We're bidding for a framework with a regional hospital authority, and I'd like you to design the truck for it: an autonomous pallet stacker. A porter walks with it to pick a pallet up, then sends it off. It carries the pallet through the stores and service corridors and sets it down by itself. We'd build about 120 a year.

It has to carry 1,200 kg with the load's centre 600 mm from the fork heel, and lift it 1,140 mm at 100 mm/s. It drives at 1.5 m/s on level indoor floors and works ten hours on a charge. It charges itself, and a completely flat one must still be chargeable. Pallets are Euro pallets, 1,200 by 800, taken from the short end. Their openings are 100 high from the floor and lie 72.5 to 300 mm either side of the middle. The forks mustn't poke out at the far end. For the doors and goods lifts, keep it within 900 wide, 2,200 long with the handle parked and 2,200 high, forks up or down. Keep it under 850 kg empty, with a turning radius of 1,700 mm at most.

Staff and visitors use the same corridors, so the tender calls for ISO 3691-4, and for the 25 mm finger gaps of ISO 13854 wherever people can reach moving parts. They'll want evidence line by line. Their own fitters maintain it with hand tools and a workshop hoist, so drive and battery must come out as units, and wearing parts must be catalogue items.

# The design

## What the load asks for

The payload weighs 1,200 × 9.81 = 11.8 kN, 600 mm in front of the heel. I measure x from the heel toward the fork tips. Three cases size the truck:

- full load at full lift, which bends forks, carriage and mast
- full load while driving, which sizes legs and wheels
- a person walking beside it, who sizes little but the tiller, and shapes the outside

## Standing up without a counterweight

| Choice | Taken | Alternative, and why it loses |
|---|---|---|
| Balance | Legs under the forks, load wheels at x = 780 | Counterweight: 2,200 mm less the forks leaves a body of 1,015. With an axle 100 behind the heel, even a mass wholly at the far end must be 1,200 × 700 / 915 = 918 kg, over the limit of 850 |
| Lift | Ram of 575 stroke, chains 2:1 | Direct ram: closed it is longer than 1,140, so extended it passes 2,280, over the limit of 2,200 |
| Hand steering | By wire | Linked tiller: it would swing with the wheel while the truck drives itself |

The load's centre lies 180 mm inside the load wheels. Each wheel takes 1,200 × 1,110 / 1,290 / 2 = 516 kg of payload, against a rating of 800, so one wheel a leg is enough. The payload bends a leg's root with 5.2 kN m. Two bars of 25 × 55 round a core of 80 × 50 bear this at 97 MPa.

## Getting forks and legs into a 100 mm opening

Each fork is an inverted channel of 6 mm plate, with its top at 90. The leg lies inside it, 25 to 80 above the floor. The 85 mm wheel would touch the fork's top plate, so this has a window there. Forks 186 wide on a 380 track leave 24.5 mm to the pallet's middle block and 17 to the outer ones. They are 1,185 long and stay inside the pallet.

At the heel, half the payload gives 3.5 kN m. Two stiffeners of 15 × 40 in each fork hold this to about 125 MPa. The root is harder, because the carriage plate must be notched for the leg. A 20 mm doubler, a gusset and a rib lead the moment past the notch. I estimate about 200 MPa in their throats, to be checked with strain gauges.

## Mast and ram

One fixed stage is enough: at full lift the upper rollers reach 1,719, and the mast ends at 1,760. The rollers stand 405 apart. The payload's 728 mm lever from the front chains puts 10.6 kN on each, about 11 with the carriage, against 56 static. A channel then bears 4.5 kN m on 48 cm³, or 92 MPa.

With a carriage of about 118 kg the ram lifts 2 × 12.9 = 25.9 kN. On a 50 mm plunger that is 132 bar, and the relief opens at 180. A plunger needs only one rod seal and has no air side. Taken as a column free at the top from shelf to raised sheaves, the rod buckles at 85 kN, against 35 at relief. Each chain carries 6.5 kN of its 44.

The pump's 6 l/min gives 102 mm/s at the forks. A valve in the cylinder's port shuts at 20 l/min, so a burst hose lets the load down at 0.34 m/s at most before it shuts.

## One wheel that drives and steers

| Axis | Needed | Given |
|---|---|---|
| Traction | 1,960 kg × 9.81 × 0.02 × 0.115 m = 44 N m | 160 N m |
| Steering | at most 927 kg × 9.81 × 0.6 × 26.5 mm = 145 N m | 150 N m, 300 peak |

The 927 kg is an upper bound: the whole truck's weight plus the payload's share. The lever of 26.5 mm is the tread's width of 75 over √8, for a wheel that turns on the spot. The wheel steers ±90°, so the truck turns about the middle between its load wheels. Two sprung castors steady the body.

Drive unit, slewing bearing, steering motor and angle encoder sit on one dowelled plate. It bolts up under the deck and comes out downward.

## Seeing people, and keeping fingers out

Two scanners hang in a slot round the nose, turned 45° out over the corners. They scan at 175 mm, where a lying 200 mm test cylinder is still 132 wide. A third looks out between the legs, through a window in the lowered carriage. A low pallet blocks its view, so below a lift of 250 the truck creeps at 0.3 m/s, forks first. Nobody beyond the pallet is seen then: the buyer must say whether people can be kept out there, or a sensor must look past the load.

Scanner stops cut both drives' torque and close the brake. Stop buttons also open two contactors in series.

The raised carriage enters the sensor head. A notch there leaves 32 mm over its lid. A clear guard closes the mast toward the porter.

## What each family is made of

At 120 a year, press dies don't pay, so most shapes stay flat, folded or turned.

| Pieces | Material | Process, and what it asks |
|---|---|---|
| Bulkhead, deck, carriage plates | S355 | laser, welded; the rollers' holes bored after welding |
| Mast channels, leg bars | S355 | sawn; mast tracks masked when coated |
| Forks | S355 | laser, bent; two lengths butt-welded at the knee |
| Fork noses | cast steel | investment cast, open below |
| Webs, bumper, tiller well | S235 | laser, bent where needed |
| Covers | DC01 | laser, bent, straight bend lines |
| Sheaves, crosshead, ring gear | C45 | turned, milled or hobbed |
| Tiller spindle | 42CrMo4 | turned; 800 N on the lowered grips gives 313 MPa |
| Gland, piston guide | cast iron | turned |

Drives, battery, hydraulic pack, bearings, wheels, chains, seals and sensors are bought.

## Cables and hose

The motor's cables hang in a loop that gives what the steering's half turn takes. The head's cables run down behind the mast cladding, and the carriage camera's runs in an energy chain. The pressure hose passes deck and bulkhead in bushes.

## Building and servicing it

1. Weld and coat the frames.
2. Fit wheels, then the steering module from below.
3. Stand the cylinder on its shelf, lower the carriage into the mast, then fit crosshead and chains.
4. Fit and shim the bumper. Add scanners, band, battery, pack and electronics.
5. Fit tiller, covers, screen, hood and head.

For a new drive the hood, main cover, sensor head, bumper and both nose scanners come off, and the truck is hoisted by two holes in its top tie. The battery slides out to the left once hood, main cover and left side strip are off.

## Check against the brief

The changes named below are still to be drawn into the model that follows; it can't be released without them.

| Target | Verdict |
|---|---|
| 1,200 kg at 600 mm | To be tested: static hand figures hold, but fork roots and the corner of leg and mast need strain gauges. The welds' fatigue has to be worked out, for a number of lifts the buyer must name |
| Lift 1,140 mm | Missed: the forks rise 2 × 575 = 1,150, but 10 of that before they touch the pallet, and the chains' stretch takes an estimated 4. The load rises 1,150 − 10 − 4 = 1,136, less the bending of legs and mast. The stroke must grow; how far, and its room in cylinder, mast and head, has to be worked out |
| 100 mm/s laden | To be tested: 102 leaves 2% for pump leakage, and gear pumps commonly lose more. The maker must warrant 6 l/min at 132 bar, or a larger pump is needed |
| 1.5 m/s | Met on the level: 385 N × 1.5 = 0.6 kW of 1.5; creep speed while the pump runs |
| Ten hours | Missed over the battery's life: 24 V × 180 Ah / 400 W = 10.8 h, a thin reserve of 32 W, on which the steering's brake and the added sensors will draw. The sum also empties the battery wholly, and cells age: a larger one must be found, and room for it |
| Charging | Met on the truck, while the dock is still to be designed: contacts in the nose, and a service socket wired straight to the battery's charge input |
| Euro pallet | Met: 10 mm above the forks, 17 at the tightest side |
| 900 × 2,200 × 2,200 mm | Met: 807 wide and 1,914 long over screw heads, 1,990 high at any lift |
| 850 kg | To be tested: estimated at 760 |
| Radius 1,700 mm | Met: 1,545 at the nose's corner |
| ISO 3691-4 | To be tested; the evidence line by line is still to be written. Sideways stability with the load up, stopping distances and the safety functions' performance levels have to be worked out first |
| 25 mm gaps | Missed: forks and carriage come down to 3 or 4 mm over the legs, which the pallet's low opening forces. Safety sensors must stop the lowering when anyone reaches under forks or carriage, also into the mast and past a low pallet; where they sit has to be worked out. The mast is open toward the forks, so a hand can reach chains and sheaves there. A slatted blind that rolls up between carriage and head must close it; its room has to be worked out. Parked and swivelled by hand, the grips pass about 30 mm above the hood, where a tiller arm of 390 instead of 405 would leave 19; in the driving range they keep at least 30 |
| Drive and battery out as units | Met by layout, if the steering motor with its brake stays short enough; the drive needs the hoist |
| Catalogue wearing parts | Missed in part: wheels, chains, seals and most bearings are, but steering gears, sheaves and piston guide are made to drawing, and the slewing bearing is ordered with three tapped holes for the steering stop, which must be fastened elsewhere. Gears and sheaves must be bought ones, and guide and gland must run on bought guide rings; their seats have to be worked out |

Two more weak spots remain. The steering has no brake, so after a scanner stop the wheel can swing while the truck still rolls; its motor needs a spring-applied one. That may add 15 mm at most, as the steering module has only 17 to spare between deck and castor plates on its way out; a motor that short has still to be found. And if one chain goes slack, the rod's end bears an estimated 215 MPa. The pressure sensor can't notice, as the other chain then holds the whole load; each chain needs a slack switch, which isn't in the model yet.

design.py (build123d, millimetres) builds the pieces and their assembly, and ends with product, the parts list, where each made piece names the folder of its shop programs. Its other words: bodies: what moves as one, the first standing still; joins: how the copies of a body hold; joints: a tree, each at 0 in the pose drawn; stops: copies that meet at the end of a range; loops: pins that close a linkage; couples: gears, screws, belts and cables; followers: pushed along until they touch; rolls: how it runs on the floor; cables: drawn only; order: each copy with the way it comes from, and how far; show: about six seconds of the product at work; along: threaded on before the wire is fixed; carries: the load of its use; yearly: how many are made in a year; spec: the ratings, loads, sizes and flows of such a product; drives: what moves each axis; tools: tool points with their payload; unit: two parts of one bought reducer or screw. Part 1 of 6:

FILE: design.py
"""Autonomous pallet stacker: 1,200 kg, 1,140 mm of lift.

x = 0 is the heel of the forks and +x points to their tips; the nose is the tiller's end; +y is left; z = 0 is the floor.
Pieces of the frames and covers are drawn from that origin. Handed pieces are drawn for the left and mirrored.
"""
import math
from functools import cache

from build123d import *


SIDES = (-1, 1)  # right, left
X, Y, Z = Vector(1, 0, 0), Vector(0, 1, 0), Vector(0, 0, 1)
CLEARANCE = {3: 3.4, 4: 4.5, 5: 5.5, 6: 6.6, 8: 9, 10: 11, 12: 13.5}
PITCH = {3: 0.5, 4: 0.7, 5: 0.8, 6: 1, 8: 1.25, 10: 1.5, 12: 1.75}
CLINCH_HOLE = 6.4  # for an M5 clinch nut
TIGHT = 0.02  # interference of bearing and bush seats, on the diameter


def tan(degrees):
    return math.tan(math.radians(degrees))


def polar(r, degrees):
    return r * math.cos(math.radians(degrees)), r * math.sin(math.radians(degrees))


def xy(z):
    return Plane.XY.offset(z)


def xz(y):
    return Plane.XZ.offset(-y)


def yz(x):
    return Plane.YZ.offset(x)


def seat(at, out, x=None):
    """Where a screw or a unit bears: z points out of the work."""
    return Location(Plane(at, x_dir=x, z_dir=out))


def sunk(seats, depth):
    return [s * Pos(0, 0, -depth) for s in seats]


def at_sides(y, z=0):
    return [Pos(0, s * y, z) for s in SIDES]


def both_ways(half):
    """A whole outline from the half of it whose second coordinate is positive."""
    return [*half, *((p[0], -p[1], *p[2:]) for p in reversed(half))]


def left_and_right(half):
    """A whole outline from the half of it whose first coordinate is positive."""
    return [*half, *((-p[0], *p[1:]) for p in reversed(half))]


# Body
HALF = 400  # half of the width
NOSE = -726
CORNER_R = 60
SKIN = 1.5  # red covers
RIM_Z, RIM_T, RIM_W, RIM_NOSE = 30, 12, 40, -702
SLOT_Z0, SLOT_Z1 = 142, 211  # scanner slot
BUMPER_T, BUMPER_END, BRACKET_TOP, BUMPER_SLOT = 6, -202, 200, 32
BAND_T = 3
BAND_STAY_T, BAND_STAY_Y, BAND_STAY_ROOT, BAND_STAY_TIP, BAND_STAY_ZS = 12, 130, 50, 20, (232, 362)  # behind the band's nose
PLATE_Z0, PLATE_Z1, PLATE_HALF = 383, 398, 397  # deck plate
POST_X0, POST_X1, POST_Y1 = -196, -143, 340  # chamfered rear corner
POST_T, POST_KNEE, POST_LEAN = 6, 270, 53
COVER_Z0, COVER_Z1, COVER_NOSE, COVER_END, COVER_LEAN = 399, 1073, -724, -246, 6
STRIP_X0, STRIP_X1, STRIP_TOP = -242, -190, 1070
RECESSES, RECESS_U, RECESS_W, RECESS_DEEP = ((444, 691), (772, 1020)), 38, 34, 15
HOOD_Z0, HOOD_NOSE, RIDGE_X, RIDGE_Z, HOOD_FRONT, HOOD_REAR = 1076, -651, -377, 1168, 11, 21.5
LUG_T, LUG_ZS, LUG_X0, LUG_X1 = 15, (420, 995), -280, -249
TAB_W, TAB_L, TAB_T, TAB_EDGE = 30, 40, 6, 7
LIGHT_Z, HEAD_LIGHT_Z = 1075, 1813  # the head's lights clear the raised energy chain
LENS_H, LENS_T, LENS_SIDE, LENS_END, LENS_R = 46, 3, 25, 105, 20
HOLDER_H = 68
LIGHT_BOARD, LIGHT_SCREW_PITCH, BOARD_T = (124, 60), 110, 1.6

# Mast
MAST_FRONT, MAST_DEEP, MAST_Y, MAST_FLANGE, MAST_TOP = -137, 102, 255, 42, 1760
MAST_TRACK = 79  # for combined bearings of 77.7, with room for the rolled section's tolerance
MAST_WALL = (MAST_DEEP - MAST_TRACK) / 2
MAST_BACK = MAST_FRONT - MAST_DEEP
MAST_X = MAST_FRONT - MAST_DEEP / 2
CORNER_BACK_W = POST_Y1 - 4.1 - MAST_Y
WALL_T, WALL_TOP = 12, 1070  # bulkhead
WALL_X = MAST_BACK - WALL_T
TIE_Z0, SCREEN_BAR_Z = 1680, (1240, 1380)
CRANE_HOLE, CRANE_Y, CRANE_Z = 25, 120, 1728  # with the head off, the truck is hoisted by its top tie
CLAD_Y, CLAD_X0, CLAD_STEP, CLAD_X1, CLAD_INNER = 277, -254.5, -191, -166, 190
CLAD_Z, CLAD_HALF, CLAD_PITCH, CLAD_SCREW_X = 1368, 304, 268, -177
GUARD_T, GUARD_HALF, GUARD_Z = 4, 186, (1040, 1705)

# Legs, wheels and forks
TRACK = 190  # middle of a leg and of a fork
LEG_Z0, LEG_Z1, LEG_BAR, LEG_CORE, LEG_CORE_H, LEG_END, CORE_END = 25, 80, 25, 80, 50, 830, 700
LOAD_X, LOAD_D, LOAD_W, AXLE_D = 780, 85, 76, 20
FORK_TOP, FORK_H, FORK_W, FORK_T, FORK_R = 90, 58, 186, 6, 10
FORK_TAPER, FORK_RISE, FORK_NOSE, FORK_TIP = 660, 950, 1100, 1185
NOSE_W, NOSE_H, TIP_W, TIP_Z = 110, 46, 50, (52, 80)
KNEE_ANGLE = math.degrees(math.atan2((FORK_W - NOSE_W) / 2, FORK_NOSE - FORK_TAPER))
WINDOW_L, WINDOW_W = 86, 104
STIFFENER_T, STIFFENER_H, STIFFENER_END = 15, 40, 640
CASTOR_X, CASTOR_Y, CASTOR_Z, CASTOR_PLATE_T = -425, 275, 116, 15
CASTOR_D, CASTOR_TRAIL, CASTOR_HOLES = 80, 25, 76
WEB_T, WEB_Y, WEB_END, WEB_INNER = 12, 333, -162, 196
WEB_PATH = [(WEB_END, WEB_Y), (-282, WEB_Y), (-397, WEB_INNER)]
SHIMS, SHIM_T, SHIM_X0, BUMPER_SLOT_W = 3, 1, -274, 15  # none to six shims a side take up what the two weldments stray
BUMPER_Y, BUMPER_BOLT_Z = WEB_Y + SHIMS * SHIM_T, (SLOT_Z0 + BRACKET_TOP) / 2
BUMPER_PATH = [(WEB_END, BUMPER_Y), (-286, BUMPER_Y), (-404, WEB_INNER)]  # 5 clear of the webs' slanted legs

# Carriage and lift
LIFT = 1150  # with empty forks; under load the chains' stretch takes about 4, and legs and mast bend
STROKE = LIFT / 2
TRAVEL_LIFT = 250  # a pallet rides above the plane of the scanners
CARRIAGE_X0, CARRIAGE_X1, CARRIAGE_HALF, SHOULDER_Z, CARRIAGE_Z0 = -113, -93, 295, 379, 40
SIDE_POST_T, SIDE_POST_FRONT = 10, -74
HEEL_TOP, HEEL_T = 128, 6
GUSSET_T, GUSSET_TOP, GUSSET_FRONT, RIB_T, RIB_TOP = 10, 240, -56, 20, 300
TOE_TOP, THROAT_R = 114, 20  # gusset and rib sweep up from their toes under the heel bar
ANCHOR_BAR_Z0, ANCHOR_BAR_Z1, ANCHOR_BAR_BACK = 556, 576, -154
SHROUD_T, SHROUD_FRONT, SHROUD_FLAT, SHROUD_HALF, SHROUD_Z0, SHROUD_BACK = 2, -50, 100, 160, 130, -139
ROLLER_PLATE_Y, ROLLER_PLATE_T = 188, 20
ROOT_T, ROOT_TOP, LEG_NOTCH = 20, 200, LEG_CORE / 2 + LEG_BAR + 4  # a doubler behind each fork's root, notched for the leg
ROLLER_ZS, ROLLER_D, ROLLER_W, ROLLER_Y, ROLLER_PIN, ROLLER_RACE = (125, 530), 77.7, 23, 215, 40, 56
THRUST_D, THRUST_W, THRUST_PLAY, ROLLER_NUT = 26, 12, 0.25, (58, 9)  # a screw in each pin sets its thrust roller to the mast's web
RAM_X, CHAIN_Y, CHAIN_R, SHEAVE_Z = -176, 60, 48, 1255
SHEAVE_W, SHEAVE_HUB, SHEAVE_TREAD, SHEAVE_RIM, SHEAVE_GROOVE = 28, 25, 84, 100, 21
SHELF_Z0, SHELF_Z1, SHELF_FRONT, SHELF_HALF = 440, 460, -142, 100
BORE, TUBE_D, ROD_D, TUBE_Z0, TUBE_Z1 = 60, 70, 50, 490, 1140  # a plunger ram: oil all round the rod, one seal, no air side
PISTON_Z, PISTON_D, PISTON_T, GUIDE_H, ROD_SPIGOT, ROD_THREAD = 495, 42, 20, 30, 35, 26
CROSSHEAD_D, CROSSHEAD_FLAT, SOCKET_D, SOCKET_DEEP = 70, 31, 42, 50  # on one chain alone the rod's end bears 1.55 kN m at 215 MPa, and the screw none of it
ROD_TOP = SHEAVE_Z - CROSSHEAD_D / 2 + SOCKET_DEEP
KEEPER_T, KEEPER_W, KEEPER_R, KEEPER_WEB_Y, KEEPER_HALF = 3, 50, 57, 42, 76  # 7 over the sheaves' rims, which a chain of 12 can't pass
COLLAR_D, COLLAR_Z0, COLLAR_Z1, GLAND_T, GLAND_CIRCLE, SEAL_COVER_T = 92, 1132, 1170, 15, 78, 12  # its weld lies 12 above the guide's travel
TUBE_SPIGOT, GLAND_LAND = 68, 40
BLEED_SPOT, BLEED_SPOT_DEEP, BLEED_THREAD = 14, 1, 9
BLEED_LIP, BLEED_RING = 6.7, (8.25, 11, 1)  # bonded seal M6: bore, outside, thickness of its steel ring
STAY_Z, STAY_T = 1055, 10
FRONT_PIN_Z, ANCHOR_L, ANCHOR_HEAD = 630, 115, 34
ROLLER_BEARING, WHEEL_BEARING, TILLER_BEARING, TOP_BEARING = (30, 55, 34), (20, 47, 14), (20, 42, 12), (25, 47, 12)  # bore, outside, width
CARRIER_X, CARRIER_Y, CARRIER_R, CARRIER_Z = -103, -110, 61, 1165  # energy chain
CARRIER_END, CARRIER_END_T, CARRIER_HOLES, CARRIER_HOLE_UP = (20, 25, 28), 4, 12.5, 10  # its end brackets: deep, wide, high
CARRIER_WAY_HALF = 16  # through the carriage
TROUGH_T, TROUGH_W, TROUGH_DEEP, TROUGH_Z, CARRIER_FOOT_Z = 4, 42, 26, (1045, 1705), 1076  # it guides the chain's standing run

# Drive and steering
STEER_X, DRIVE_D, DRIVE_W = -510, 230, 75
SLEW_BORE, SLEW_D, SLEW_H, SLEW_RACE, SLEW_INNER_CIRCLE, SLEW_OUTER_CIRCLE, SLEW_REGISTER = 160, 295, 35, 228, 184, 270, 2
STEER_Z, STEER_T = PLATE_Z0, 15  # the steering plate bears against the deck from below
SLEW_Z, SLEW_WAY = STEER_Z - SLEW_REGISTER, SLEW_RACE + 16
MODULE, GEAR_TEETH, PINION_TEETH, GEAR_T, BACKLASH = 3, 108, 18, 20, 0.15
GEAR_CENTRES = MODULE * (GEAR_TEETH + PINION_TEETH) / 2
SPACER_T, SPACER_D = 20, 212
GEAR_Z = SLEW_Z - SPACER_T - GEAR_T
PINION_Z, PINION_T, PINION_BORE, ENCODER_SHAFT, ENCODER_NECK = GEAR_Z - 2, 24, 16, 10, 14
DOWEL_D, DOWEL_L, DOWEL_SEAT, DOWEL_HOLE = 8.01, 24, 7.98, 8.2  # an m6 pin in a hole reamed under size
STEER_RANGE, STEER_PILOT, STOP_LIFT, STOP_T = 90, 40, 1.6, 6
PAN_POST, PAN_PLAN, PAN_HOLE = 40, [(168, 0.5), (168, 69), (26, 220)], 220  # two pans close the gears against a hand in the scanner slot
PAN_Z = STEER_Z - STEER_T - PAN_POST - SKIN
BEVEL_RATIO, HELICAL_RATIO, COUNTERSHAFT_Y = 7.25, 4, 85
MOTOR_D, MOTOR_Z0, MOTOR_Z1 = 150, 410, 600

# Tiller
WELL_HALF, WELL_T, WELL_BACK, WELL_BACK_T, WELL_Z0, WELL_Z1, WELL_FOOT_T = 109, 6, -597, 3, 690, 702, 8
SWIVEL_X, SWIVEL_FLANGE, SWIVEL_CIRCLE, SWIVEL_Z0, SWIVEL_Z1 = -645, 86, 73, 578, 710
SWIVEL_RANGE = 40  # by wire it gives the wheel its full STEER_RANGE, and in the driving range the grips keep 30 to the hood
WELL_SWITCH_X, WELL_SWITCH_Z, SWITCH_HOLE = -631, 930, 22.3
YOKE_Z, YOKE_TOP, YOKE_T, YOKE_GAP = 722, 734, 6, 52
YOKE_BASE_HALF = YOKE_GAP / 2 + YOKE_T + 5
SWIVEL_STOP_D, SWIVEL_STOP_LEVER = 20, 60
DETENT_BALL, DETENT_HOLE, PLUNGER_L, PLUNGER_STROKE = 6, 4.5, 23, 2
FOLD_X, FOLD_Z, FOLD_RANGE, FOLD_PIN, TILLER_LEAN = -690, 785, 85, 12, 4
ARM_DEEP, ARM_W, ARM_WALL, ARM_R, ARM_TAIL, ARM_L, ARM_SOCKET, ARM_GROMMET = 30, 40, 4, 6, 44, 405, 52, 20
ARM_MITRE = 30  # the tail clears the gas spring's eye while the buffer gives
HUB_D, BUFFER_D, BUFFER_PIN, BUFFER_UP, TILLER_PIN = 20, 30, 16, 42, 8
FOLD_STOP_W, FOLD_STOP_T = 16, 12
DRIVE_SWITCH_R, DRIVE_SWITCH_ANGLE = 30, 45  # the arm covers this switch from 20 to 70 degrees of fold; above and below that the truck brakes
GAS_FOOT, GAS_TOP, GAS_EYE_T, GAS_LUG_T = (-24, -36), (-28, 205), 8, 4  # from the fold pin, along the arm

# Head and screen
HEAD_HALF, HEAD_NOSE, HEAD_SEAM, HEAD_FRONT, HEAD_Z0, HEAD_Z1, HEAD_BROW = 290, -341, -267, -89, 1670, 1853, 12
HEAD_NOSE_R, CHIN_Z, ROOF_T, CHEEK_T, CHEEK_X = 68, 1752, 2, 6, (-268, -200)
FINGER_GAP = 32  # round the raised carriage; ISO 13854 asks for 25
CAP_X0, CAP_X1, CAP_HALF, CAP_CROWN, CAP_TOP, CAP_T = -327, -99, 132, 64, 1917, 2
LIDAR_X, LIDAR_H, ANTENNA_X = -276, 73, -149
SCREEN_HALF, SCREEN_X, SCREEN_Z0, SCREEN_Z1, SCREEN_BACK, SCREEN_LEAN, SCREEN_SLOPE = 140, -346, 1221, 1440, -277, 5.5, 18.5
SCREEN_CUTOUT, SCREEN_HOLES, SCREEN_BRACKET_T = (232, 164), (252, 184), 3
SCREEN_BRACKET_Z, SCREEN_NECK_Z, SCREEN_SLEEVE_D, SCREEN_SLEEVE_L = (1245, 1415), (1275, 1347), 12, 10
CONDUIT_D, CONDUIT_XS, CONDUIT_YS, CONDUIT_LEAN, CONDUIT_PITCH = 16, (-312, -295), (-64, -32), 13.5, 4
CONDUIT_BORE, CONDUIT_RIBS, CONDUIT_BEND, CONDUIT_HOLE, CONDUIT_NOTCH_X = 12, 27, 12, 18, -325

# Sensors and electrics
CAMERA_WINDOW, CAMERA_BRACKET, CAMERA_T, CAMERA_RISE, CAMERA_HOLES = (141, 52), (150, 62, 34), 2, 6, 95
CAMERA_X, CAMERA_Z = -571, 263
SCANNER_X, SCANNER_Y, SCANNER_Z, SCANNER_HOLES, HANGER_T = -674, 210, 245, 50, 6  # they scan 175 above the floor, where ISO 3691-4's lying test piece is 132 wide
HANGER_BACK, HANGER_LIP, HANGER_CLAMP, HANGER_JACK, SCANNER_WAY = -50, -6, -22, 11, 18
SCANNER_TURN = 45  # out over the corners: each field of 270 degrees runs along the nose and along its own side
FORK_SCANNER_X, FORK_SCANNER_Z, SCANNER_SOCKET = -165, 232, -28  # on the chassis, between the legs
FORK_SCAN_Z = (142, 182)  # it looks through the lowered carriage, and under the raised one
CHARGE_PAD, CHARGE_PITCH, CHARGE_SUNK, CHARGE_FRAME, CHARGE_T = (64, 36, 3), 100, 8, (188, 52), 15
SERVICE_Y, SERVICE_Z, SERVICE_D, SERVICE_DEEP, SERVICE_HOLES, SERVICE_FLANGE = 60, 1070, 34, 24, 52, (66, 40, 4)  # socket for a service charger
STOP_BUTTON_X, STOP_BUTTON_Y = -450, 220
BATTERY_X0, BATTERY_X1, BATTERY_HALF, BATTERY_H = -397, -257, 250, 500
RAIL, RAIL_W, RAIL_Y, RAIL_X0 = 40, 25, 220, -425
RUNNER_XS, RUNNER_W, RUNNER_T, RUNNER_HALF, BATTERY_FOOT_Y = (-380, -305), 30, 10, 280, 264  # the battery slides out to the left on them
BATTERY_Z = PLATE_Z1 + RAIL + RUNNER_T
PANEL_POST, PANEL_POST_W, PANEL_POST_X, PANEL_POST_Y, MOUNT_H = 30, 20, -430, 177, 15
PANEL_T, PANEL_HALF, PANEL_Z0, PANEL_Z1, PANEL_WING_Y, PANEL_WING_Z = 6, 220, 700, 1075, 355, 1005
PANEL_X = PANEL_POST_X - MOUNT_H - PANEL_T
STOP_BOARD, STOP_BOARD_HOLES, STOP_BOARD_AT, STANDOFF_H = (130, 100), (120, 90), (8, 911), 8
STOP_BOARD_PLUGS = {"supply": (-38, -17), "channel A": (-38, 37), "channel B": (-14, 37), "feedback": (14, 37), "drives": (38, -17), "signals": (39, 37),
                    **{f"light {k}": (x, -42) for k, x in enumerate((42, -42, 16, -16), 1)}}
LIGHT_PLUG = (0, -20)
PUMP_X, PUMP_Y, PUMP_Z, PUMP_BLOCK, PUMP_BRACKET_T = -515, -300, 590, (130, 120, 60), 6
DRAW_WIRE_Y, DRAW_WIRE_Z, DRAW_WIRE_X = 130, 240, -146
CONTACTORS = {"main A": 8, "main B": 72, "pump": 136, "charge": 318}
UNITS = {  # on the electronics plate: y, z, width, height, depth
    "traction": (-120, 783, 180, 140, 70), "steering": (228, 783, 100, 140, 45), **{name: (y, 783, 56, 100, 75) for name, y in CONTACTORS.items()},
    "safety": (170, 915, 170, 86, 60), "converter": (-135, 935, 130, 50, 38), "fuse": (-135, 882, 130, 32, 30), "branch": (300, 928, 32, 130, 30),
    "computer": (-65, 1018, 200, 94, 62), "switch": (105, 1018, 120, 80, 32),
}


def cover_nose(z):
    return COVER_NOSE + (z - COVER_Z0) * tan(COVER_LEAN)


def hood_z(x):
    """Underside of the hood's roof."""
    return RIDGE_Z - (RIDGE_X - x) * tan(HOOD_FRONT) if x < RIDGE_X else RIDGE_Z - (x - RIDGE_X) * tan(HOOD_REAR)


HOOD_UP = Vector(-tan(HOOD_FRONT), 0, 1).normalized()


def on_hood(x, y):
    return seat(Vector(x, y, hood_z(x)) + HOOD_UP * SKIN, HOOD_UP, Y)


# Places of units and of screws. Each list drills the pieces and places the copies.
STEER_AXIS, RAM_AXIS, SWIVEL_AXIS = Pos(STEER_X, 0, 0), Pos(RAM_X, 0, 0), Pos(SWIVEL_X, 0, 0)
STEER_MOTOR_AXIS, ANGLE_AXIS = Pos(STEER_X, GEAR_CENTRES, 0), Pos(STEER_X, -GEAR_CENTRES, 0)
TILLER = Pos(FOLD_X, 0, FOLD_Z) * Rot(0, TILLER_LEAN, 0)
HANDLE = Pos(*(Plane(TILLER).z_dir * (ARM_L - 390)))  # the tiller head is drawn on an arm of 390, on which its grips would pass only 19 above the hood
SCREEN = seat((SCREEN_X + (SCREEN_Z1 - SCREEN_Z0) / 2 * tan(SCREEN_LEAN), 0, (SCREEN_Z0 + SCREEN_Z1) / 2), (-1, 0, tan(SCREEN_LEAN)), -Y)
CHIN_OUT = Vector(HEAD_Z0 - CHIN_Z, 0, HEAD_NOSE - HEAD_SEAM).normalized()
CHIN = Plane((HEAD_NOSE, 0, CHIN_Z), x_dir=-Y, z_dir=CHIN_OUT)
SIDE_CAMERAS = [seat((CAMERA_X, s * HALF, CAMERA_Z), s * Y, -s * X) for s in SIDES]
BAND_CAMERAS = [*SIDE_CAMERAS, seat((NOSE, 0, CAMERA_Z), -X, -Y)]
CHIN_CAMERA = Location(CHIN) * Pos(0, -45, SKIN)
FORK_CAMERA = seat((SHROUD_FRONT, 0, 470), X, Y)
CAMERA_BRACKETS = [*sunk(BAND_CAMERAS, BAND_T), *sunk([CHIN_CAMERA], SKIN), *sunk([FORK_CAMERA], SHROUD_T)]
CAMERAS = [b * Pos(0, CAMERA_RISE, CAMERA_T - CAMERA_BRACKET[2]) for b in CAMERA_BRACKETS]
CAMERA_SCREWS = [c * seat((s * CAMERA_HOLES / 2, 0, -CAMERA_T), -Z) for c in CAMERAS for s in SIDES]
LIGHTS = [*(seat((HOOD_NOSE + CORNER_R, s * (HALF - CORNER_R), LIGHT_Z), -s * Z, X) for s in SIDES),
          *(seat((HEAD_FRONT - CORNER_R, s * (HEAD_HALF - CORNER_R), HEAD_LIGHT_Z), s * Z, -X) for s in SIDES)]
HOLDER_BACK = (Vector(44, SKIN - CORNER_R), Vector(-52, 118))
LIGHT_BOARD_SEAT = seat((HOLDER_BACK[0] + HOLDER_BACK[1]) / 2, (HOLDER_BACK[0] - HOLDER_BACK[1]).cross(Z), HOLDER_BACK[1] - HOLDER_BACK[0]) * Pos(0, 0, -BOARD_T)
LIGHT_BOARD_SCREWS = [LIGHT_BOARD_SEAT * seat((s * LIGHT_SCREW_PITCH / 2, 0, 0), -Z) for s in SIDES]
HANGERS = [Pos(SCANNER_X, s * SCANNER_Y, 0) * Rot(0, 0, 90 - s * SCANNER_TURN) for s in SIDES]
SCANNERS = [*(hanger * seat((0, 0, SCANNER_Z), -Z, Y) for hanger in HANGERS), seat((FORK_SCANNER_X, 0, FORK_SCANNER_Z), -Z, X)]
SCANNER_SCREWS = [p * seat((15, s * SCANNER_HOLES / 2, -HANGER_T), -Z) for p in SCANNERS for s in SIDES]
SCANNER_BRACKET_SCREWS = [seat((MAST_BACK + HANGER_T, s * 22, FORK_SCANNER_Z + 28), X) for s in SIDES]
HANGER_HOLES = [seat((s * 18, HANGER_CLAMP, PLATE_Z1), Z) for s in SIDES]
HANGER_SCREWS = [h * p for h in HANGERS for p in HANGER_HOLES]
JACK_SCREWS = [h * Pos(0, HANGER_CLAMP + s * HANGER_JACK, PLATE_Z0 + 16) for h in HANGERS for s in SIDES]  # against the hanger's two screws they level the scan plane
BAND_TABS = [seat((x, s * (HALF - BAND_T - TAB_L + TAB_EDGE), PLATE_Z0), Z, -s * X) * Rot(0, 0, 180) for s in SIDES for x in (-600, -330)]
BAND_SCREWS = sunk(BAND_TABS, PLATE_Z0 - PLATE_Z1)
NOSE_SCREWS = [seat((NOSE, s * BAND_STAY_Y, z), -X) for s in SIDES for z in BAND_STAY_ZS]
BUMPER_BOLTS = [seat((x, s * (BUMPER_Y + BUMPER_T), BUMPER_BOLT_Z), s * Y) for s in SIDES for x in (-258, -179)]
BUMPER_SHIMS = [Pos(0, s * (WEB_Y + (k + 0.5) * SHIM_T), 0) for s in SIDES for k in range(SHIMS)]
CASTORS = [Pos(CASTOR_X, s * CASTOR_Y, 0) for s in SIDES]
CASTOR_HOLE_SEATS = [seat((u * CASTOR_HOLES / 2, v * CASTOR_HOLES / 2, CASTOR_Z - 5), -Z) for u in SIDES for v in SIDES]
CASTOR_SCREWS = [c * h for c in CASTORS for h in CASTOR_HOLE_SEATS]
LOAD_WHEELS = [seat((LOAD_X, s * TRACK, LOAD_D / 2), Y) for s in SIDES]
WHEEL_BEARINGS = [w * Rot(turn, 0, 0) * Pos(0, 0, LOAD_W / 2 - WHEEL_BEARING[2]) for w in LOAD_WHEELS for turn in (0, 180)]
LEG_BARS = [Pos(0, s * TRACK + k * (LEG_CORE + LEG_BAR) / 2, 0) for s in SIDES for k in SIDES]
AXLE_SCREW = Pos(LOAD_X, 0, LOAD_D / 2 + AXLE_D / 2 + 16)
SLEW_OUTER_SCREWS = [Pos(*polar(SLEW_OUTER_CIRCLE / 2, 15 + 30 * k), SLEW_Z + SLEW_H - 11) for k in range(12)]
SLEW_INNER_SCREWS = [Pos(*polar(SLEW_INNER_CIRCLE / 2, 15 + 30 * k), SLEW_Z + SLEW_H - 11) for k in range(12)]
STOP_SCREWS = [Pos(*polar(SLEW_OUTER_CIRCLE / 2, a), SLEW_Z + SLEW_H + STOP_LIFT + STOP_T) for a in (120, 240)]
MODULE_SCREWS = [Pos(u * x, v * y, PLATE_Z1) for x, y in ((102, 150), (70, 218)) for u in SIDES for v in SIDES]
DOWELS = [Pos(-80, s * 184, STEER_Z - STEER_T) for s in SIDES]
PAN_POSTS = [seat((u * 48, v * 174, STEER_Z - STEER_T), -Z) for v in SIDES for u in SIDES]
PAN_SCREWS = sunk(PAN_POSTS, -PAN_POST - SKIN)
STOP_POST = Pos(SLEW_INNER_CIRCLE / 2, 0, SLEW_Z + SLEW_H)
STEER_MOTOR_SCREWS = [Pos(*polar(41, 45 + 90 * k), STEER_Z + 10) for k in range(4)]
ANGLE_SCREWS = [Pos(s * 38, 0, STEER_Z + 5) for s in SIDES]
WHEEL_BOLTS = [seat((0, -2, DRIVE_D / 2), -Y, X) * Pos(*polar(48, 72 * k)) for k in range(5)]
ROLLERS = [seat((MAST_X, s * ROLLER_Y, z), s * Y, X) for s in SIDES for z in ROLLER_ZS]
ROLLER_NUTS = [place * seat((0, 0, ROLLER_PLATE_Y - ROLLER_Y), -Z) for place in ROLLERS]
SHEAVES = [seat((RAM_X, s * (CHAIN_Y - SHEAVE_W / 2), SHEAVE_Z), s * Y) for s in SIDES]
SHEAVE_BEARINGS = sunk(SHEAVES, (ROLLER_BEARING[2] - SHEAVE_W) / 2)
SNAP_RINGS = [place * seat((0, 0, (SHEAVE_W + s * SHEAVE_HUB) / 2), s * Z) for place in SHEAVES for s in SIDES]
GLAND_SCREWS = [Pos(*polar(GLAND_CIRCLE / 2, 22.5 + 45 * k), COLLAR_Z1 + GLAND_T + SEAL_COVER_T) for k in range(8)]
BLEED_SEAT = seat((0, COLLAR_D / 2 - BLEED_SPOT_DEEP, TUBE_Z1 + 7), Y)
PISTON_SCREW = seat((0, 0, PISTON_Z + 13), -Z)
BASE_SCREWS = [seat((0, s * 22, SHELF_Z0), -Z) for s in SIDES]
CROSSHEAD = seat((0, 0, SHEAVE_Z), Y, Z)
CROSSHEAD_SCREW = Pos(0, 0, SHEAVE_Z + CROSSHEAD_FLAT)
KEEPER_SCREWS = at_sides(27, SHEAVE_Z + CROSSHEAD_FLAT + KEEPER_T)
REAR_PIN_Z = SHELF_Z1 + FRONT_PIN_Z - ANCHOR_BAR_Z1
ANCHORS = [Pos(RAM_X + way * CHAIN_R, s * CHAIN_Y, z) for way, z in ((-1, REAR_PIN_Z), (1, FRONT_PIN_Z)) for s in SIDES]
ANCHOR_SEATS = sunk(ANCHORS, FRONT_PIN_Z - ANCHOR_BAR_Z1)
LID_SCREWS = [Pos(-125, s * 140, ANCHOR_BAR_Z1 + SHROUD_T) for s in SIDES]
CARRIER_ENDS = [Pos(CARRIER_X - 2 * CARRIER_R, CARRIER_Y, CARRIER_FOOT_Z), Pos(CARRIER_X, CARRIER_Y, ANCHOR_BAR_Z0)]  # in the trough, and on the anchor bar
CARRIER_END_HOLES = [seat((CARRIER_END_T - CARRIER_END[0] / 2, s * CARRIER_HOLES / 2, CARRIER_HOLE_UP), X) for s in SIDES]
CARRIER_SCREWS = [end * hole for end in CARRIER_ENDS for hole in CARRIER_END_HOLES]
WING_SCREWS = [seat((-94, s * (CARRIAGE_HALF + SHROUD_T), z), s * Y) for s in SIDES for z in (227, 348)]
DRAW_WIRE_SCREWS = [seat((MAST_BACK + 5, DRAW_WIRE_Y, DRAW_WIRE_Z + s * 45), X) for s in SIDES]
WIRE_EYE = seat((DRAW_WIRE_X, DRAW_WIRE_Y - 25, ANCHOR_BAR_Z0), -Z)
LIFT_STOPS = [seat((MAST_X, s * MAST_Y, ROLLER_ZS[1] + LIFT + ROLLER_D / 2 + 6 + 5), s * Y) for s in SIDES]  # 5 beyond the stroke, which the gland ends; they keep the carriage in the mast
TOP_SWITCH = seat((WALL_X - 12, -ROLLER_PLATE_Y - ROLLER_PLATE_T / 2, 1700), -X)
COVER_SCREWS = [seat((x, s * HALF, z), s * Y) for s in SIDES for z in LUG_ZS for x in (-269, -255)]
STRIP_SCREWS = [seat((STRIP_X1, s * 305, z), X) for s in SIDES for z in LUG_ZS]
SILL_SCREWS = [seat((-482, s * HALF, PLATE_Z1 + TAB_EDGE), s * Y, -s * X) for s in SIDES]
HOOD_SCREWS = [seat((-529, s * HALF, 1088), s * Y, s * X) for s in SIDES]
ROOF_SCREWS = [on_hood(WELL_BACK + 20, s * 80) for s in SIDES]
CLAD_SCREWS = [seat((CLAD_SCREW_X, s * (MAST_Y + SKIN), CLAD_Z + k * CLAD_PITCH), s * Y) for s in SIDES for k in (-1, 0, 1)]
MAST_SCREWS = [seat((-154, s * MAST_Y, 1668), s * Y) for s in SIDES]  # they blank the holes of the transport stays
GUARD_SCREWS = [seat((WALL_X - GUARD_T, s * 165, z), -X) for s in SIDES for z in (1055, 1692)]
SCREEN_SLEEVES = [seat((WALL_X, s * 122, z), -X) for s in SIDES for z in (1259, 1363)]  # they pass through the guard, and don't clamp it
BRACKET_SCREWS = sunk(SCREEN_SLEEVES, -SCREEN_SLEEVE_L - SCREEN_BRACKET_T)
SCREEN_BOX_SCREWS = [seat((x, s * (SCREEN_HALF + SCREEN_BRACKET_T), z), s * Y) for s in SIDES for x, z in ((-298, 1326), (-287, 1400))]
SCREEN_SCREWS = [SCREEN * Pos(u * SCREEN_HOLES[0] / 2, v * SCREEN_HOLES[1] / 2, 2) for u in SIDES for v in SIDES]
SCREEN_FOOT_OUT = Vector(-tan(SCREEN_SLOPE), 0, -1)
CONDUITS = [seat((x, y, SCREEN_Z0 - (x - SCREEN_X) * tan(SCREEN_SLOPE)), SCREEN_FOOT_OUT, SCREEN_FOOT_OUT.cross(Y)) for x, y in zip(CONDUIT_XS, CONDUIT_YS)]
CONDUIT_RUN = Pos(CONDUIT_BEND, 0, 3) * Rot(0, SCREEN_SLOPE + CONDUIT_LEAN, 0) * Pos(-CONDUIT_BEND, 0, 0)  # where its ribs begin
HEAD_SCREWS = [seat((-259, s * HEAD_HALF, z), s * Y) for s in SIDES for z in (1703, 1811)]
HEAD_ROOF_SCREWS = [Pos(x, s * 266, HEAD_Z1) for s in SIDES for x in (-258, -216)]
CAP_SCREWS = [Pos(x, s * (CAP_HALF - 9), HEAD_Z1 + CAP_T) for s in SIDES for x in (-290, -140)]
LIDAR_SCREWS = [seat((LIDAR_X + u * 24, v * 24, CAP_TOP - CAP_T), -Z) for u in SIDES for v in SIDES]
STOP_BUTTONS = [on_hood(STOP_BUTTON_X, s * STOP_BUTTON_Y) for s in SIDES]
ISOLATOR, KEY_SWITCH = (seat((WELL_SWITCH_X, s * WELL_HALF, WELL_SWITCH_Z), -s * Y, X) for s in SIDES)  # in the tiller well's sides
CHARGE_PLATE = seat((NOSE, 0, 335), -X, -Y)
CHARGING_CONTACTS = [CHARGE_PLATE * Pos(s * CHARGE_PITCH / 2, 0, -CHARGE_SUNK) for s in SIDES]
CHARGE_SCREWS = [CHARGE_PLATE * Pos(s * (CHARGE_FRAME[0] / 2 + 12), 0) for s in SIDES]
SERVICE_SOCKET = seat((WELL_BACK - WELL_BACK_T, SERVICE_Y, SERVICE_Z), -X, -Y)  # in the tiller well's back
SERVICE_SCREWS = [SERVICE_SOCKET * Pos(s * SERVICE_HOLES / 2, 0, SERVICE_FLANGE[2]) for s in SIDES]
BATTERY_FOOT_SCREWS = [Pos(RUNNER_XS[0], s * BATTERY_FOOT_Y, BATTERY_Z + 5) for s in SIDES]
BATTERY_TOP_SCREWS = [seat((WALL_X - 10, s * 200, BATTERY_Z + BATTERY_H + 20), -X) for s in SIDES]
PUMP_FACE = PUMP_X + PUMP_BLOCK[0] / 2
PUMP_FOOT_SCREWS = [Pos(PUMP_FACE + 35, PUMP_Y + s * 25, PLATE_Z1 + PUMP_BRACKET_T) for s in SIDES]
PUMP_SCREWS = [seat((PUMP_FACE + PUMP_BRACKET_T, PUMP_Y + s * 25, PUMP_Z + PUMP_BLOCK[2] / 2), X) for s in SIDES]
PUMP_PORT = seat((PUMP_FACE, PUMP_Y, PUMP_Z + PUMP_BLOCK[2] / 2), X)
HORN = Pos(-520, 305, PLATE_Z1)
HORN_SCREWS = [HORN * Pos(s * 46, 0, 4) for s in SIDES]
MOUNTS = [seat((PANEL_POST_X, s * PANEL_POST_Y, z), -X) for s in SIDES for z in (PANEL_Z0 + 160, PANEL_Z1 - 25)]
PANEL_SCREWS = sunk(MOUNTS, -MOUNT_H - PANEL_T)
UNIT_SEATS = {name: seat((PANEL_X, y, z), -X, -Y) for name, (y, z, *_) in UNITS.items()}
STOP_BOARD_SEAT = seat((PANEL_X - STANDOFF_H, *STOP_BOARD_AT), -X, -Y)
STOP_BOARD_SCREWS = [STOP_BOARD_SEAT * Pos(u * STOP_BOARD_HOLES[0] / 2, v * STOP_BOARD_HOLES[1] / 2, BOARD_T) for u in (-1, 0, 1) for v in SIDES]
WELL_SCREWS = [Pos(x, s * (WELL_HALF - 21), PLATE_Z1 + WELL_FOOT_T) for s in SIDES for x in (-704, -664)]
SWIVEL_SCREWS = [Pos(*polar(SWIVEL_CIRCLE / 2, a), SWIVEL_Z1) for a in (0, 100, -100)]
SWIVEL_STOPS = [Rot(0, 0, -s * SWIVEL_RANGE) * Pos(-SWIVEL_STOP_LEVER, s * (YOKE_BASE_HALF + SWIVEL_STOP_D / 2), WELL_Z0) for s in SIDES]  # the yoke base's edges meet them
PLUNGER = Pos(SWIVEL_X - SWIVEL_CIRCLE / 2, 0, YOKE_TOP)  # its ball drops into the housing's flange with the tiller straight
TILLER_ENCODER_SCREWS = [seat((0, s * 25.5, SWIVEL_Z0 - 22), -Z) for s in SIDES]
BUFFER_AT = ((ARM_DEEP + BUFFER_D) / 2, BUFFER_UP)
FOLD_STOP = TILLER * Rot(0, -FOLD_RANGE, 0) * Pos((ARM_DEEP + FOLD_STOP_T) / 2, 0, FOLD_STOP_W / 2 - ARM_TAIL)  # the lowered arm's tail lies flat under it
FOLD_SEAT, BUFFER_SEAT, GAS_FOOT_SEAT, GAS_TOP_SEAT = (TILLER * seat((x, 0, z), Y) for x, z in ((0, 0), BUFFER_AT, GAS_FOOT, GAS_TOP))
PARK_SWITCH = TILLER * seat((-3, ARM_W / 2 + 42, 40), Y)
DRIVE_SWITCH = TILLER * Rot(0, -DRIVE_SWITCH_ANGLE, 0) * seat((0, -PARK_SWITCH.position.Y, DRIVE_SWITCH_R), -Y)
ARM_WAY = seat((ARM_DEEP / 2, 0, 62), X)  # for the head's cable
TILLER_HEAD_SCREWS = [TILLER * seat((-ARM_DEEP / 2 - 5, 0, ARM_L - z), -X) for z in (12, 36)]
HOSE_WAY, SENSOR_WAY, CARRIER_WAY = (0, 305), (DRAW_WIRE_Y + 20, 330), (CARRIER_Y, 1012)  # through the bulkhead: y, z
PLATE_WAYS = [(-280, -280), (-280, 280), (-676, -285), (-676, 285)]  # through the deck plate: x, y
WAY_D = 44
WALL_BUSHES = [seat((MAST_BACK, y, z), X) for y, z in (HOSE_WAY, SENSOR_WAY, CARRIER_WAY)]
DECK_BUSHES = [Pos(x, y, PLATE_Z1) for x, y in PLATE_WAYS]


def unit_holes(name):
    """Fixing holes in a unit's base, at the ends of its longer side."""
    _, _, w, h, _ = UNITS[name]
    if min(w, h) > 90:
        return [Pos(u * (w / 2 - 7), v * (h / 2 - 7), 4) for u in SIDES for v in SIDES]
    return [Pos(s * (w / 2 - 7), 0, 4) if w > h else Pos(0, s * (h / 2 - 7), 4) for s in SIDES]


UNIT_SCREWS = [UNIT_SEATS[name] * hole for name in UNITS for hole in unit_holes(name)]


# Features that many pieces share
def corner_edges(points, closed):
    """Lines through (u, v) or (u, v, radius), with an arc at each corner that has a radius."""
    at = [Vector(p[0], p[1]) for p in points]
    corners = []
    for k, p in enumerate(points):
        if len(p) < 3 or not p[2]:
            corners.append([at[k]])
            continue
        back, on = (at[k - 1] - at[k]).normalized(), (at[(k + 1) % len(at)] - at[k]).normalized()
        half = math.acos(back.dot(on)) / 2
        reach = p[2] / math.tan(half)
        corners.append([at[k] + back * reach, at[k] + (back + on).normalized() * (p[2] / math.sin(half) - p[2]), at[k] + on * reach])
    edges = []
    for k, corner in enumerate(corners):
        if len(corner) == 3:
            edges.append(Edge.make_three_point_arc(*corner))
        following = corners[(k + 1) % len(corners)][0]
        if (closed or k + 1 < len(corners)) and (following - corner[-1]).length > 1e-4:
            edges.append(Edge.make_line(corner[-1], following))
    return edges


def outline(plane, points):
    area = sum(a[0] * b[1] - a[1] * b[0] for a, b in zip(points, [*points[1:], points[0]]))
    return Face(Wire(corner_edges(points if area > 0 else points[::-1], True))).moved(Location(plane))


def oblong(u0, u1, v0, v1, r=0):
    return [(u0, v0, r), (u1, v0, r), (u1, v1, r), (u0, v1, r)]


def folded(plane, points, t, r):
    """Section of a bent sheet: points follow one skin, the metal lies to their left, r is the inner radius."""
    at = [Vector(p) for p in points]
    ways = [(b - a).normalized() for a, b in zip(at, at[1:])]
    skin, other = [], []
    for k, p in enumerate(at):
        before, after = ways[max(k - 1, 0)], ways[min(k, len(ways) - 1)]
        q = p + Z.cross(before + after) * (t / (1 + before.dot(after)))
        radii = (0, 0) if before is after else (r + t, r) if before.cross(after).Z > 0 else (r, r + t)
        skin.append((p.X, p.Y, radii[0]))
        other.append((q.X, q.Y, radii[1]))
    return outline(plane, skin + other[::-1])


def setback(t, r, angle):
    """From the outer corner of a bend to where its radius begins."""
    return (t + r) * tan(angle / 2)


def fold(a, b, up, t, r, angle, shape):
    """Folds a flange down from the edge a-b of a sheet's outer face, whose metal lies to the left; shape is its flat part."""
    a, along = Vector(a), (Vector(b) - Vector(a)).normalized()
    axis = Axis(a - up * (t + r), along)
    corner = a - up * t
    revolve(Face(Wire.make_polygon([a, Vector(b), Vector(b) - up * t, corner])), axis, angle)
    turned_up = up.rotate(Axis((0, 0, 0), along), angle)
    plane = Plane(axis.position + turned_up * (t + r), x_dir=along, z_dir=-turned_up)
    extrude(outline(plane, shape), t)
    return plane


def trimmed_wall(path, z0, z1, keep, t):
    """An upright sheet on a path, with the metal to its left, cut square to its face along the boundary of keep."""
    for edge in corner_edges(path, False):
        inward = Z.cross(edge.tangent_at(0.5))
        for face in (Face.extrude(edge.moved(Pos(0, 0, z0)), Z * (z1 - z0)) & keep).faces():
            add(Solid.thicken(face, t if face.normal_at().dot(inward) > 0 else -t))


def block(x0, x1, y0, y1, z0, z1, mode=Mode.ADD):
    add(Solid.make_box(x1 - x0, y1 - y0, z1 - z0, Plane((x0, y0, z0))), mode=mode)


def boss(at, along, d, length, mode=Mode.ADD):
    add(Solid.make_cylinder(d / 2, length, Plane(at, z_dir=along)), mode=mode)


def holes(seats, d, depth, above=0):
    add([Solid.make_cylinder(d / 2, depth + above).moved(s * Pos(0, 0, -depth)) for s in seats], mode=Mode.SUBTRACT)


def blind_taps(seats, d, depth):
    """Tapped to depth; the tap drill goes three pitches further."""
    holes(seats, d, depth)
    core = round(d - PITCH[d], 1)
    holes(seats, core, depth + 3 * PITCH[d])
    add([Solid.make_cone(0, core / 2, core / 2 / tan(59)).moved(s * Pos(0, 0, -depth - 3 * PITCH[d] - core / 2 / tan(59))) for s in seats], mode=Mode.SUBTRACT)


def chamfered(profile):
    """(r, z) or (r, z, chamfer) to plain corners."""
    out = []
    for k, p in enumerate(profile):
        at = Vector(p[0], p[1])
        near = [Vector(q[0], q[1]) for q in (profile[k - 1], profile[(k + 1) % len(profile)])]
        out += [tuple(at + (q - at).normalized() * p[2])[:2] for q in near] if len(p) > 2 else [p]
    return out


def turned(profile, place=Location(), mode=Mode.ADD):
    add(Solid.revolve(outline(Plane.XZ, chamfered(profile)), 360, Axis.Z).moved(place), mode=mode)


def sleeve(bore, d, z0, z1, c=0):
    bevel = (c,) if c else ()
    return [(bore / 2, z0, *bevel), (d / 2, z0, *bevel), (d / 2, z1, *bevel), (bore / 2, z1, *bevel)]


def gear_outline(teeth, z):
    """Involute spur teeth, 20 degrees; a tooth lies on +x."""
    pitch = MODULE * teeth / 2
    base, tip, root = pitch * math.cos(math.radians(20)), pitch + MODULE, pitch - 1.25 * MODULE
    involute = lambda r: math.degrees(math.sqrt((r / base) ** 2 - 1) - math.acos(base / r))
    half = lambda r: 90 / teeth - math.degrees(BACKLASH / 2 / pitch) + involute(pitch) - involute(max(r, base))
    start = max(base, root)
    edges = []
    for k in range(teeth):
        at = lambda r, side, tooth=k: Vector(*polar(r, 360 * tooth / teeth + side * half(r)), z)
        flank = (start, (2 * start + tip) / 3, tip)
        edges += [Edge.make_three_point_arc(*(at(r, -1) for r in flank)), Edge.make_line(at(tip, -1), at(tip, 1)),
                  Edge.make_three_point_arc(*(at(r, 1) for r in flank[::-1])), Edge.make_line(at(root, 1), at(root, -1, k + 1))]
        if start > root:
            edges += [Edge.make_line(at(root, -1), at(start, -1)), Edge.make_line(at(start, 1), at(root, 1))]
    return Face(Wire(edges))


def camera_window(place, t):
    w, h = CAMERA_WINDOW
    extrude(outline(Plane(place).offset(1), oblong(-w / 2, w / 2, -h / 2, h / 2, 10)), -t - 2, mode=Mode.SUBTRACT)


def light_window(place, gap):
    """The opening round a corner light's lens."""
    h, r, far = LENS_H / 2 + gap, LENS_R + gap, -CORNER_R - 10
    side = outline(xz(0), [(far, -h), (LENS_SIDE + gap, -h, r), (LENS_SIDE + gap, h, r), (far, h)])
    end = outline(yz(0), [(far, -h), (LENS_END + gap, -h, r), (LENS_END + gap, h, r), (far, h)])
    add([Solid.extrude(side, Y * far).moved(place), Solid.extrude(end, X * far).moved(place)], mode=Mode.SUBTRACT)


def screw_slot(place, toward, t, length=20):
    """A screw's hole that is open to the sheet's edge."""
    plane = Plane(place.position, x_dir=toward, z_dir=Plane(place).z_dir).offset(1)
    r = CLEARANCE[6] / 2
    extrude(outline(plane, [(length, -r), (length, r), (-r, r, r), (-r, -r, r)]), -t - 2, mode=Mode.SUBTRACT)


def right_hand(left):
    return mirror(left, Plane.XZ)


# Chassis: one weldment
def make_bulkhead():
    wide = WEB_Y - WEB_T
    with BuildPart() as part:
        extrude(outline(yz(WALL_X), left_and_right([(wide, LEG_Z0), (wide, PLATE_Z0), (MAST_Y, PLATE_Z0), (MAST_Y, WALL_TOP)])), WALL_T)
        holes(WALL_BUSHES, WAY_D, WALL_T)
        holes(DRAW_WIRE_SCREWS, 5, 20)
        holes(GUARD_SCREWS + SCANNER_BRACKET_SCREWS, 6, 20)
        holes(BATTERY_TOP_SCREWS, 8, 25)
    return part.part


def make_mast_channel():
    """Drawn with its back on y = 0, open toward +y. Both rows are tapped, so that it fits either side."""
    with BuildPart() as part:
        block(-MAST_DEEP / 2, MAST_DEEP / 2, 0, MAST_FLANGE, LEG_Z1, MAST_TOP)
        block(MAST_WALL - MAST_DEEP / 2, MAST_DEEP / 2 - MAST_WALL, MAST_WALL, MAST_FLANGE, LEG_Z1, MAST_TOP, Mode.SUBTRACT)
        holes([seat((s * (CLAD_SCREW_X - MAST_X), 0, CLAD_Z + k * CLAD_PITCH), -Y) for s in SIDES for k in (-1, 0, 1)], 6, MAST_WALL)
        holes([seat((s * (MAST_SCREWS[0].position.X - MAST_X), 0, MAST_SCREWS[0].position.Z), -Y) for s in SIDES], 6, MAST_WALL)
        holes([Pos(-MAST_X, MAST_Y) * LIFT_STOPS[0]], 12, MAST_WALL)
    return part.part


def make_leg_bar():
    with BuildPart() as part:
        block(MAST_BACK, LEG_END, -LEG_BAR / 2, LEG_BAR / 2, LEG_Z0, LEG_Z1)
        boss((LOAD_X, -LEG_BAR / 2, LOAD_D / 2), Y, AXLE_D, LEG_BAR, Mode.SUBTRACT)
        holes([Pos(LOAD_X, 0, LEG_Z1)], 8, LEG_Z1 - LOAD_D / 2 - 4)
    return part.part


def make_leg_core():
    with BuildPart() as part:
        block(MAST_BACK, CORE_END, -LEG_CORE / 2, LEG_CORE / 2, LEG_Z1 - LEG_CORE_H, LEG_Z1)
    return part.part

def make_deck_plate():
    inset, ear, r = HALF - PLATE_HALF, STRIP_X1 - 4, SLEW_D / 2 + 3
    with BuildPart() as part:
        extrude(outline(xy(PLATE_Z0), both_ways([(NOSE + inset, PLATE_HALF, CORNER_R - inset), (POST_X0 - POST_LEAN, PLATE_HALF), (ear, POST_Y1 - 5), (ear, MAST_Y), (WALL_X, MAST_Y)])), PLATE_Z1 - PLATE_Z0)
        holes([STEER_AXIS * Pos(0, 0, PLATE_Z1)], 2 * r, 20)
        extrude(outline(xy(PLATE_Z0), oblong(STEER_X - 50, STEER_X + 50, -GEAR_CENTRES - 39, GEAR_CENTRES + 39, 8)), 20, mode=Mode.SUBTRACT)
        holes([STEER_AXIS * s for s in MODULE_SCREWS], CLEARANCE[10], 20)
        holes([STEER_AXIS * s for s in DOWELS], DOWEL_HOLE, 0, above=40)
        holes(HORN_SCREWS, 5, 30)
        holes(JACK_SCREWS, 6, 20)
        holes(PUMP_FOOT_SCREWS + WELL_SCREWS, 8, 25)
        holes(BAND_SCREWS + HANGER_SCREWS, CLEARANCE[6], 20)
        holes(DECK_BUSHES, WAY_D, 20)
    return part.part


def make_castor_plate():
    with BuildPart() as part:
        extrude(outline(xy(CASTOR_Z), [(WALL_X, -85), (WALL_X, WEB_Y - CASTOR_Y), (CASTOR_X - 55, WEB_Y - CASTOR_Y, 15), (CASTOR_X - 55, -52, 10), (CASTOR_X + 15, -85, 30)]), CASTOR_PLATE_T)
        holes([Pos(CASTOR_X, 0) * s for s in CASTOR_HOLE_SEATS], 8, 25)
    return part.part


@cache
def make_web_left():
    z0 = CASTOR_Z + CASTOR_PLATE_T
    with BuildPart() as part:
        extrude(folded(xy(z0), WEB_PATH, WEB_T, WEB_T), PLATE_Z0 - z0)
        extrude(outline(xz(HALF), [(WEB_END, POST_KNEE + 20), (WEB_END, PLATE_Z0), (WEB_END - 44, PLATE_Z0)]), 100, mode=Mode.SUBTRACT)
        holes(sunk(BUMPER_BOLTS[2:], BUMPER_T + SHIMS * SHIM_T), 12, WEB_T)  # tapped in a jig after welding
    return part.part


def make_web_right():
    return right_hand(make_web_left())


@cache
def make_corner_post_left():
    a, b = Vector(POST_X0, HALF), Vector(POST_X1, POST_Y1)
    along, width = (b - a).normalized(), (b - a).length
    out = Z.cross(along)
    rise, shear, lean = PLATE_Z0 - POST_KNEE, POST_LEAN * along.X, POST_LEAN * out.X
    angle = math.degrees(math.atan2(lean, rise))
    back = setback(POST_T, POST_T, angle)
    knee, length = POST_KNEE - back, math.hypot(rise, lean) - back
    face = Plane(a, x_dir=along, z_dir=-out)
    with BuildPart() as part:
        extrude(outline(face, [(0, RIM_Z), (width, RIM_Z), (width, knee), (0, knee), (0, SLOT_Z1), (56, SLOT_Z1, 6), (56, SLOT_Z0, 6), (0, SLOT_Z0)]), POST_T)
        fold(a + Z * knee, b + Z * knee, out, POST_T, POST_T, angle, [(0, 0), (width, 0), (width - shear, length), (-shear, length)])
    return part.part


def make_corner_post_right():
    return right_hand(make_corner_post_left())


def make_corner_back():
    half = CORNER_BACK_W / 2
    with BuildPart() as part:
        extrude(folded(xz(half), [(POST_X1, RIM_Z), (POST_X1, POST_KNEE), (POST_X1 - POST_LEAN, PLATE_Z0)], POST_T, POST_T), 2 * half)
    return part.part


def make_top_tie():
    half = HEAD_HALF - SKIN - CHEEK_T
    with BuildPart() as part:
        extrude(outline(yz(WALL_X), oblong(-half, half, TIE_Z0, MAST_TOP)), WALL_T)
        holes(GUARD_SCREWS, 6, 20)
        holes([TOP_SWITCH], 12, 30)
        holes([seat((MAST_BACK, s * CRANE_Y, CRANE_Z), X) for s in SIDES], CRANE_HOLE, WALL_T)
    return part.part


def make_screen_bar():
    with BuildPart() as part:
        extrude(outline(yz(WALL_X), oblong(-MAST_Y, MAST_Y, *SCREEN_BAR_Z)), WALL_T)
        holes(SCREEN_SLEEVES, 6, WALL_T)
    return part.part


def make_chain_trough():
    y0, y1, front = CARRIER_Y - TROUGH_W / 2, CARRIER_Y + TROUGH_W / 2, MAST_BACK + TROUGH_DEEP
    with BuildPart() as part:
        extrude(folded(xy(TROUGH_Z[0]), [(front, y1), (MAST_BACK, y1), (MAST_BACK, y0), (front, y0)], TROUGH_T, TROUGH_T), TROUGH_Z[1] - TROUGH_Z[0])
        holes(CARRIER_SCREWS[:2], 4, CARRIER_END_T + TROUGH_T)
    return part.part


def make_band_stay():
    """It hangs from the deck plate; 1 kN on the band's lower edge gives 30 MPa at its root."""
    x, foot = NOSE + BAND_T, SLOT_Z1 + 2
    with BuildPart() as part:
        extrude(outline(xz(BAND_STAY_T / 2), [(x, foot, 2), (x + BAND_STAY_TIP, foot, 6), (x + BAND_STAY_ROOT, PLATE_Z0), (x, PLATE_Z0)]), BAND_STAY_T)
        blind_taps([seat((x, 0, z), -X) for z in BAND_STAY_ZS], 6, 12)
    return part.part


@cache
def make_head_cheek_left():
    y, top = HEAD_HALF - SKIN, HEAD_Z1 - ROOF_T
    with BuildPart() as part:
        extrude(folded(yz(CHEEK_X[0]), [(y, TIE_Z0 + 8), (y, top), (y - 36, top)], CHEEK_T, CHEEK_T), CHEEK_X[1] - CHEEK_X[0])
        holes(HEAD_SCREWS[2:] + HEAD_ROOF_SCREWS[2:], 6, 10)
    return part.part


def make_head_cheek_right():
    return right_hand(make_head_cheek_left())


def make_cylinder_shelf():
    with BuildPart() as part:
        extrude(outline(xy(SHELF_Z0), both_ways([(MAST_BACK, SHELF_HALF), (SHELF_FRONT, SHELF_HALF, 20)])), SHELF_Z1 - SHELF_Z0)
        holes([RAM_AXIS * Pos(0, 0, SHELF_Z1)], 26.5, 20)
        holes([RAM_AXIS * s for s in BASE_SCREWS], CLEARANCE[8], 20)
        holes(ANCHOR_SEATS[:2], CLEARANCE[12], 20)
    return part.part
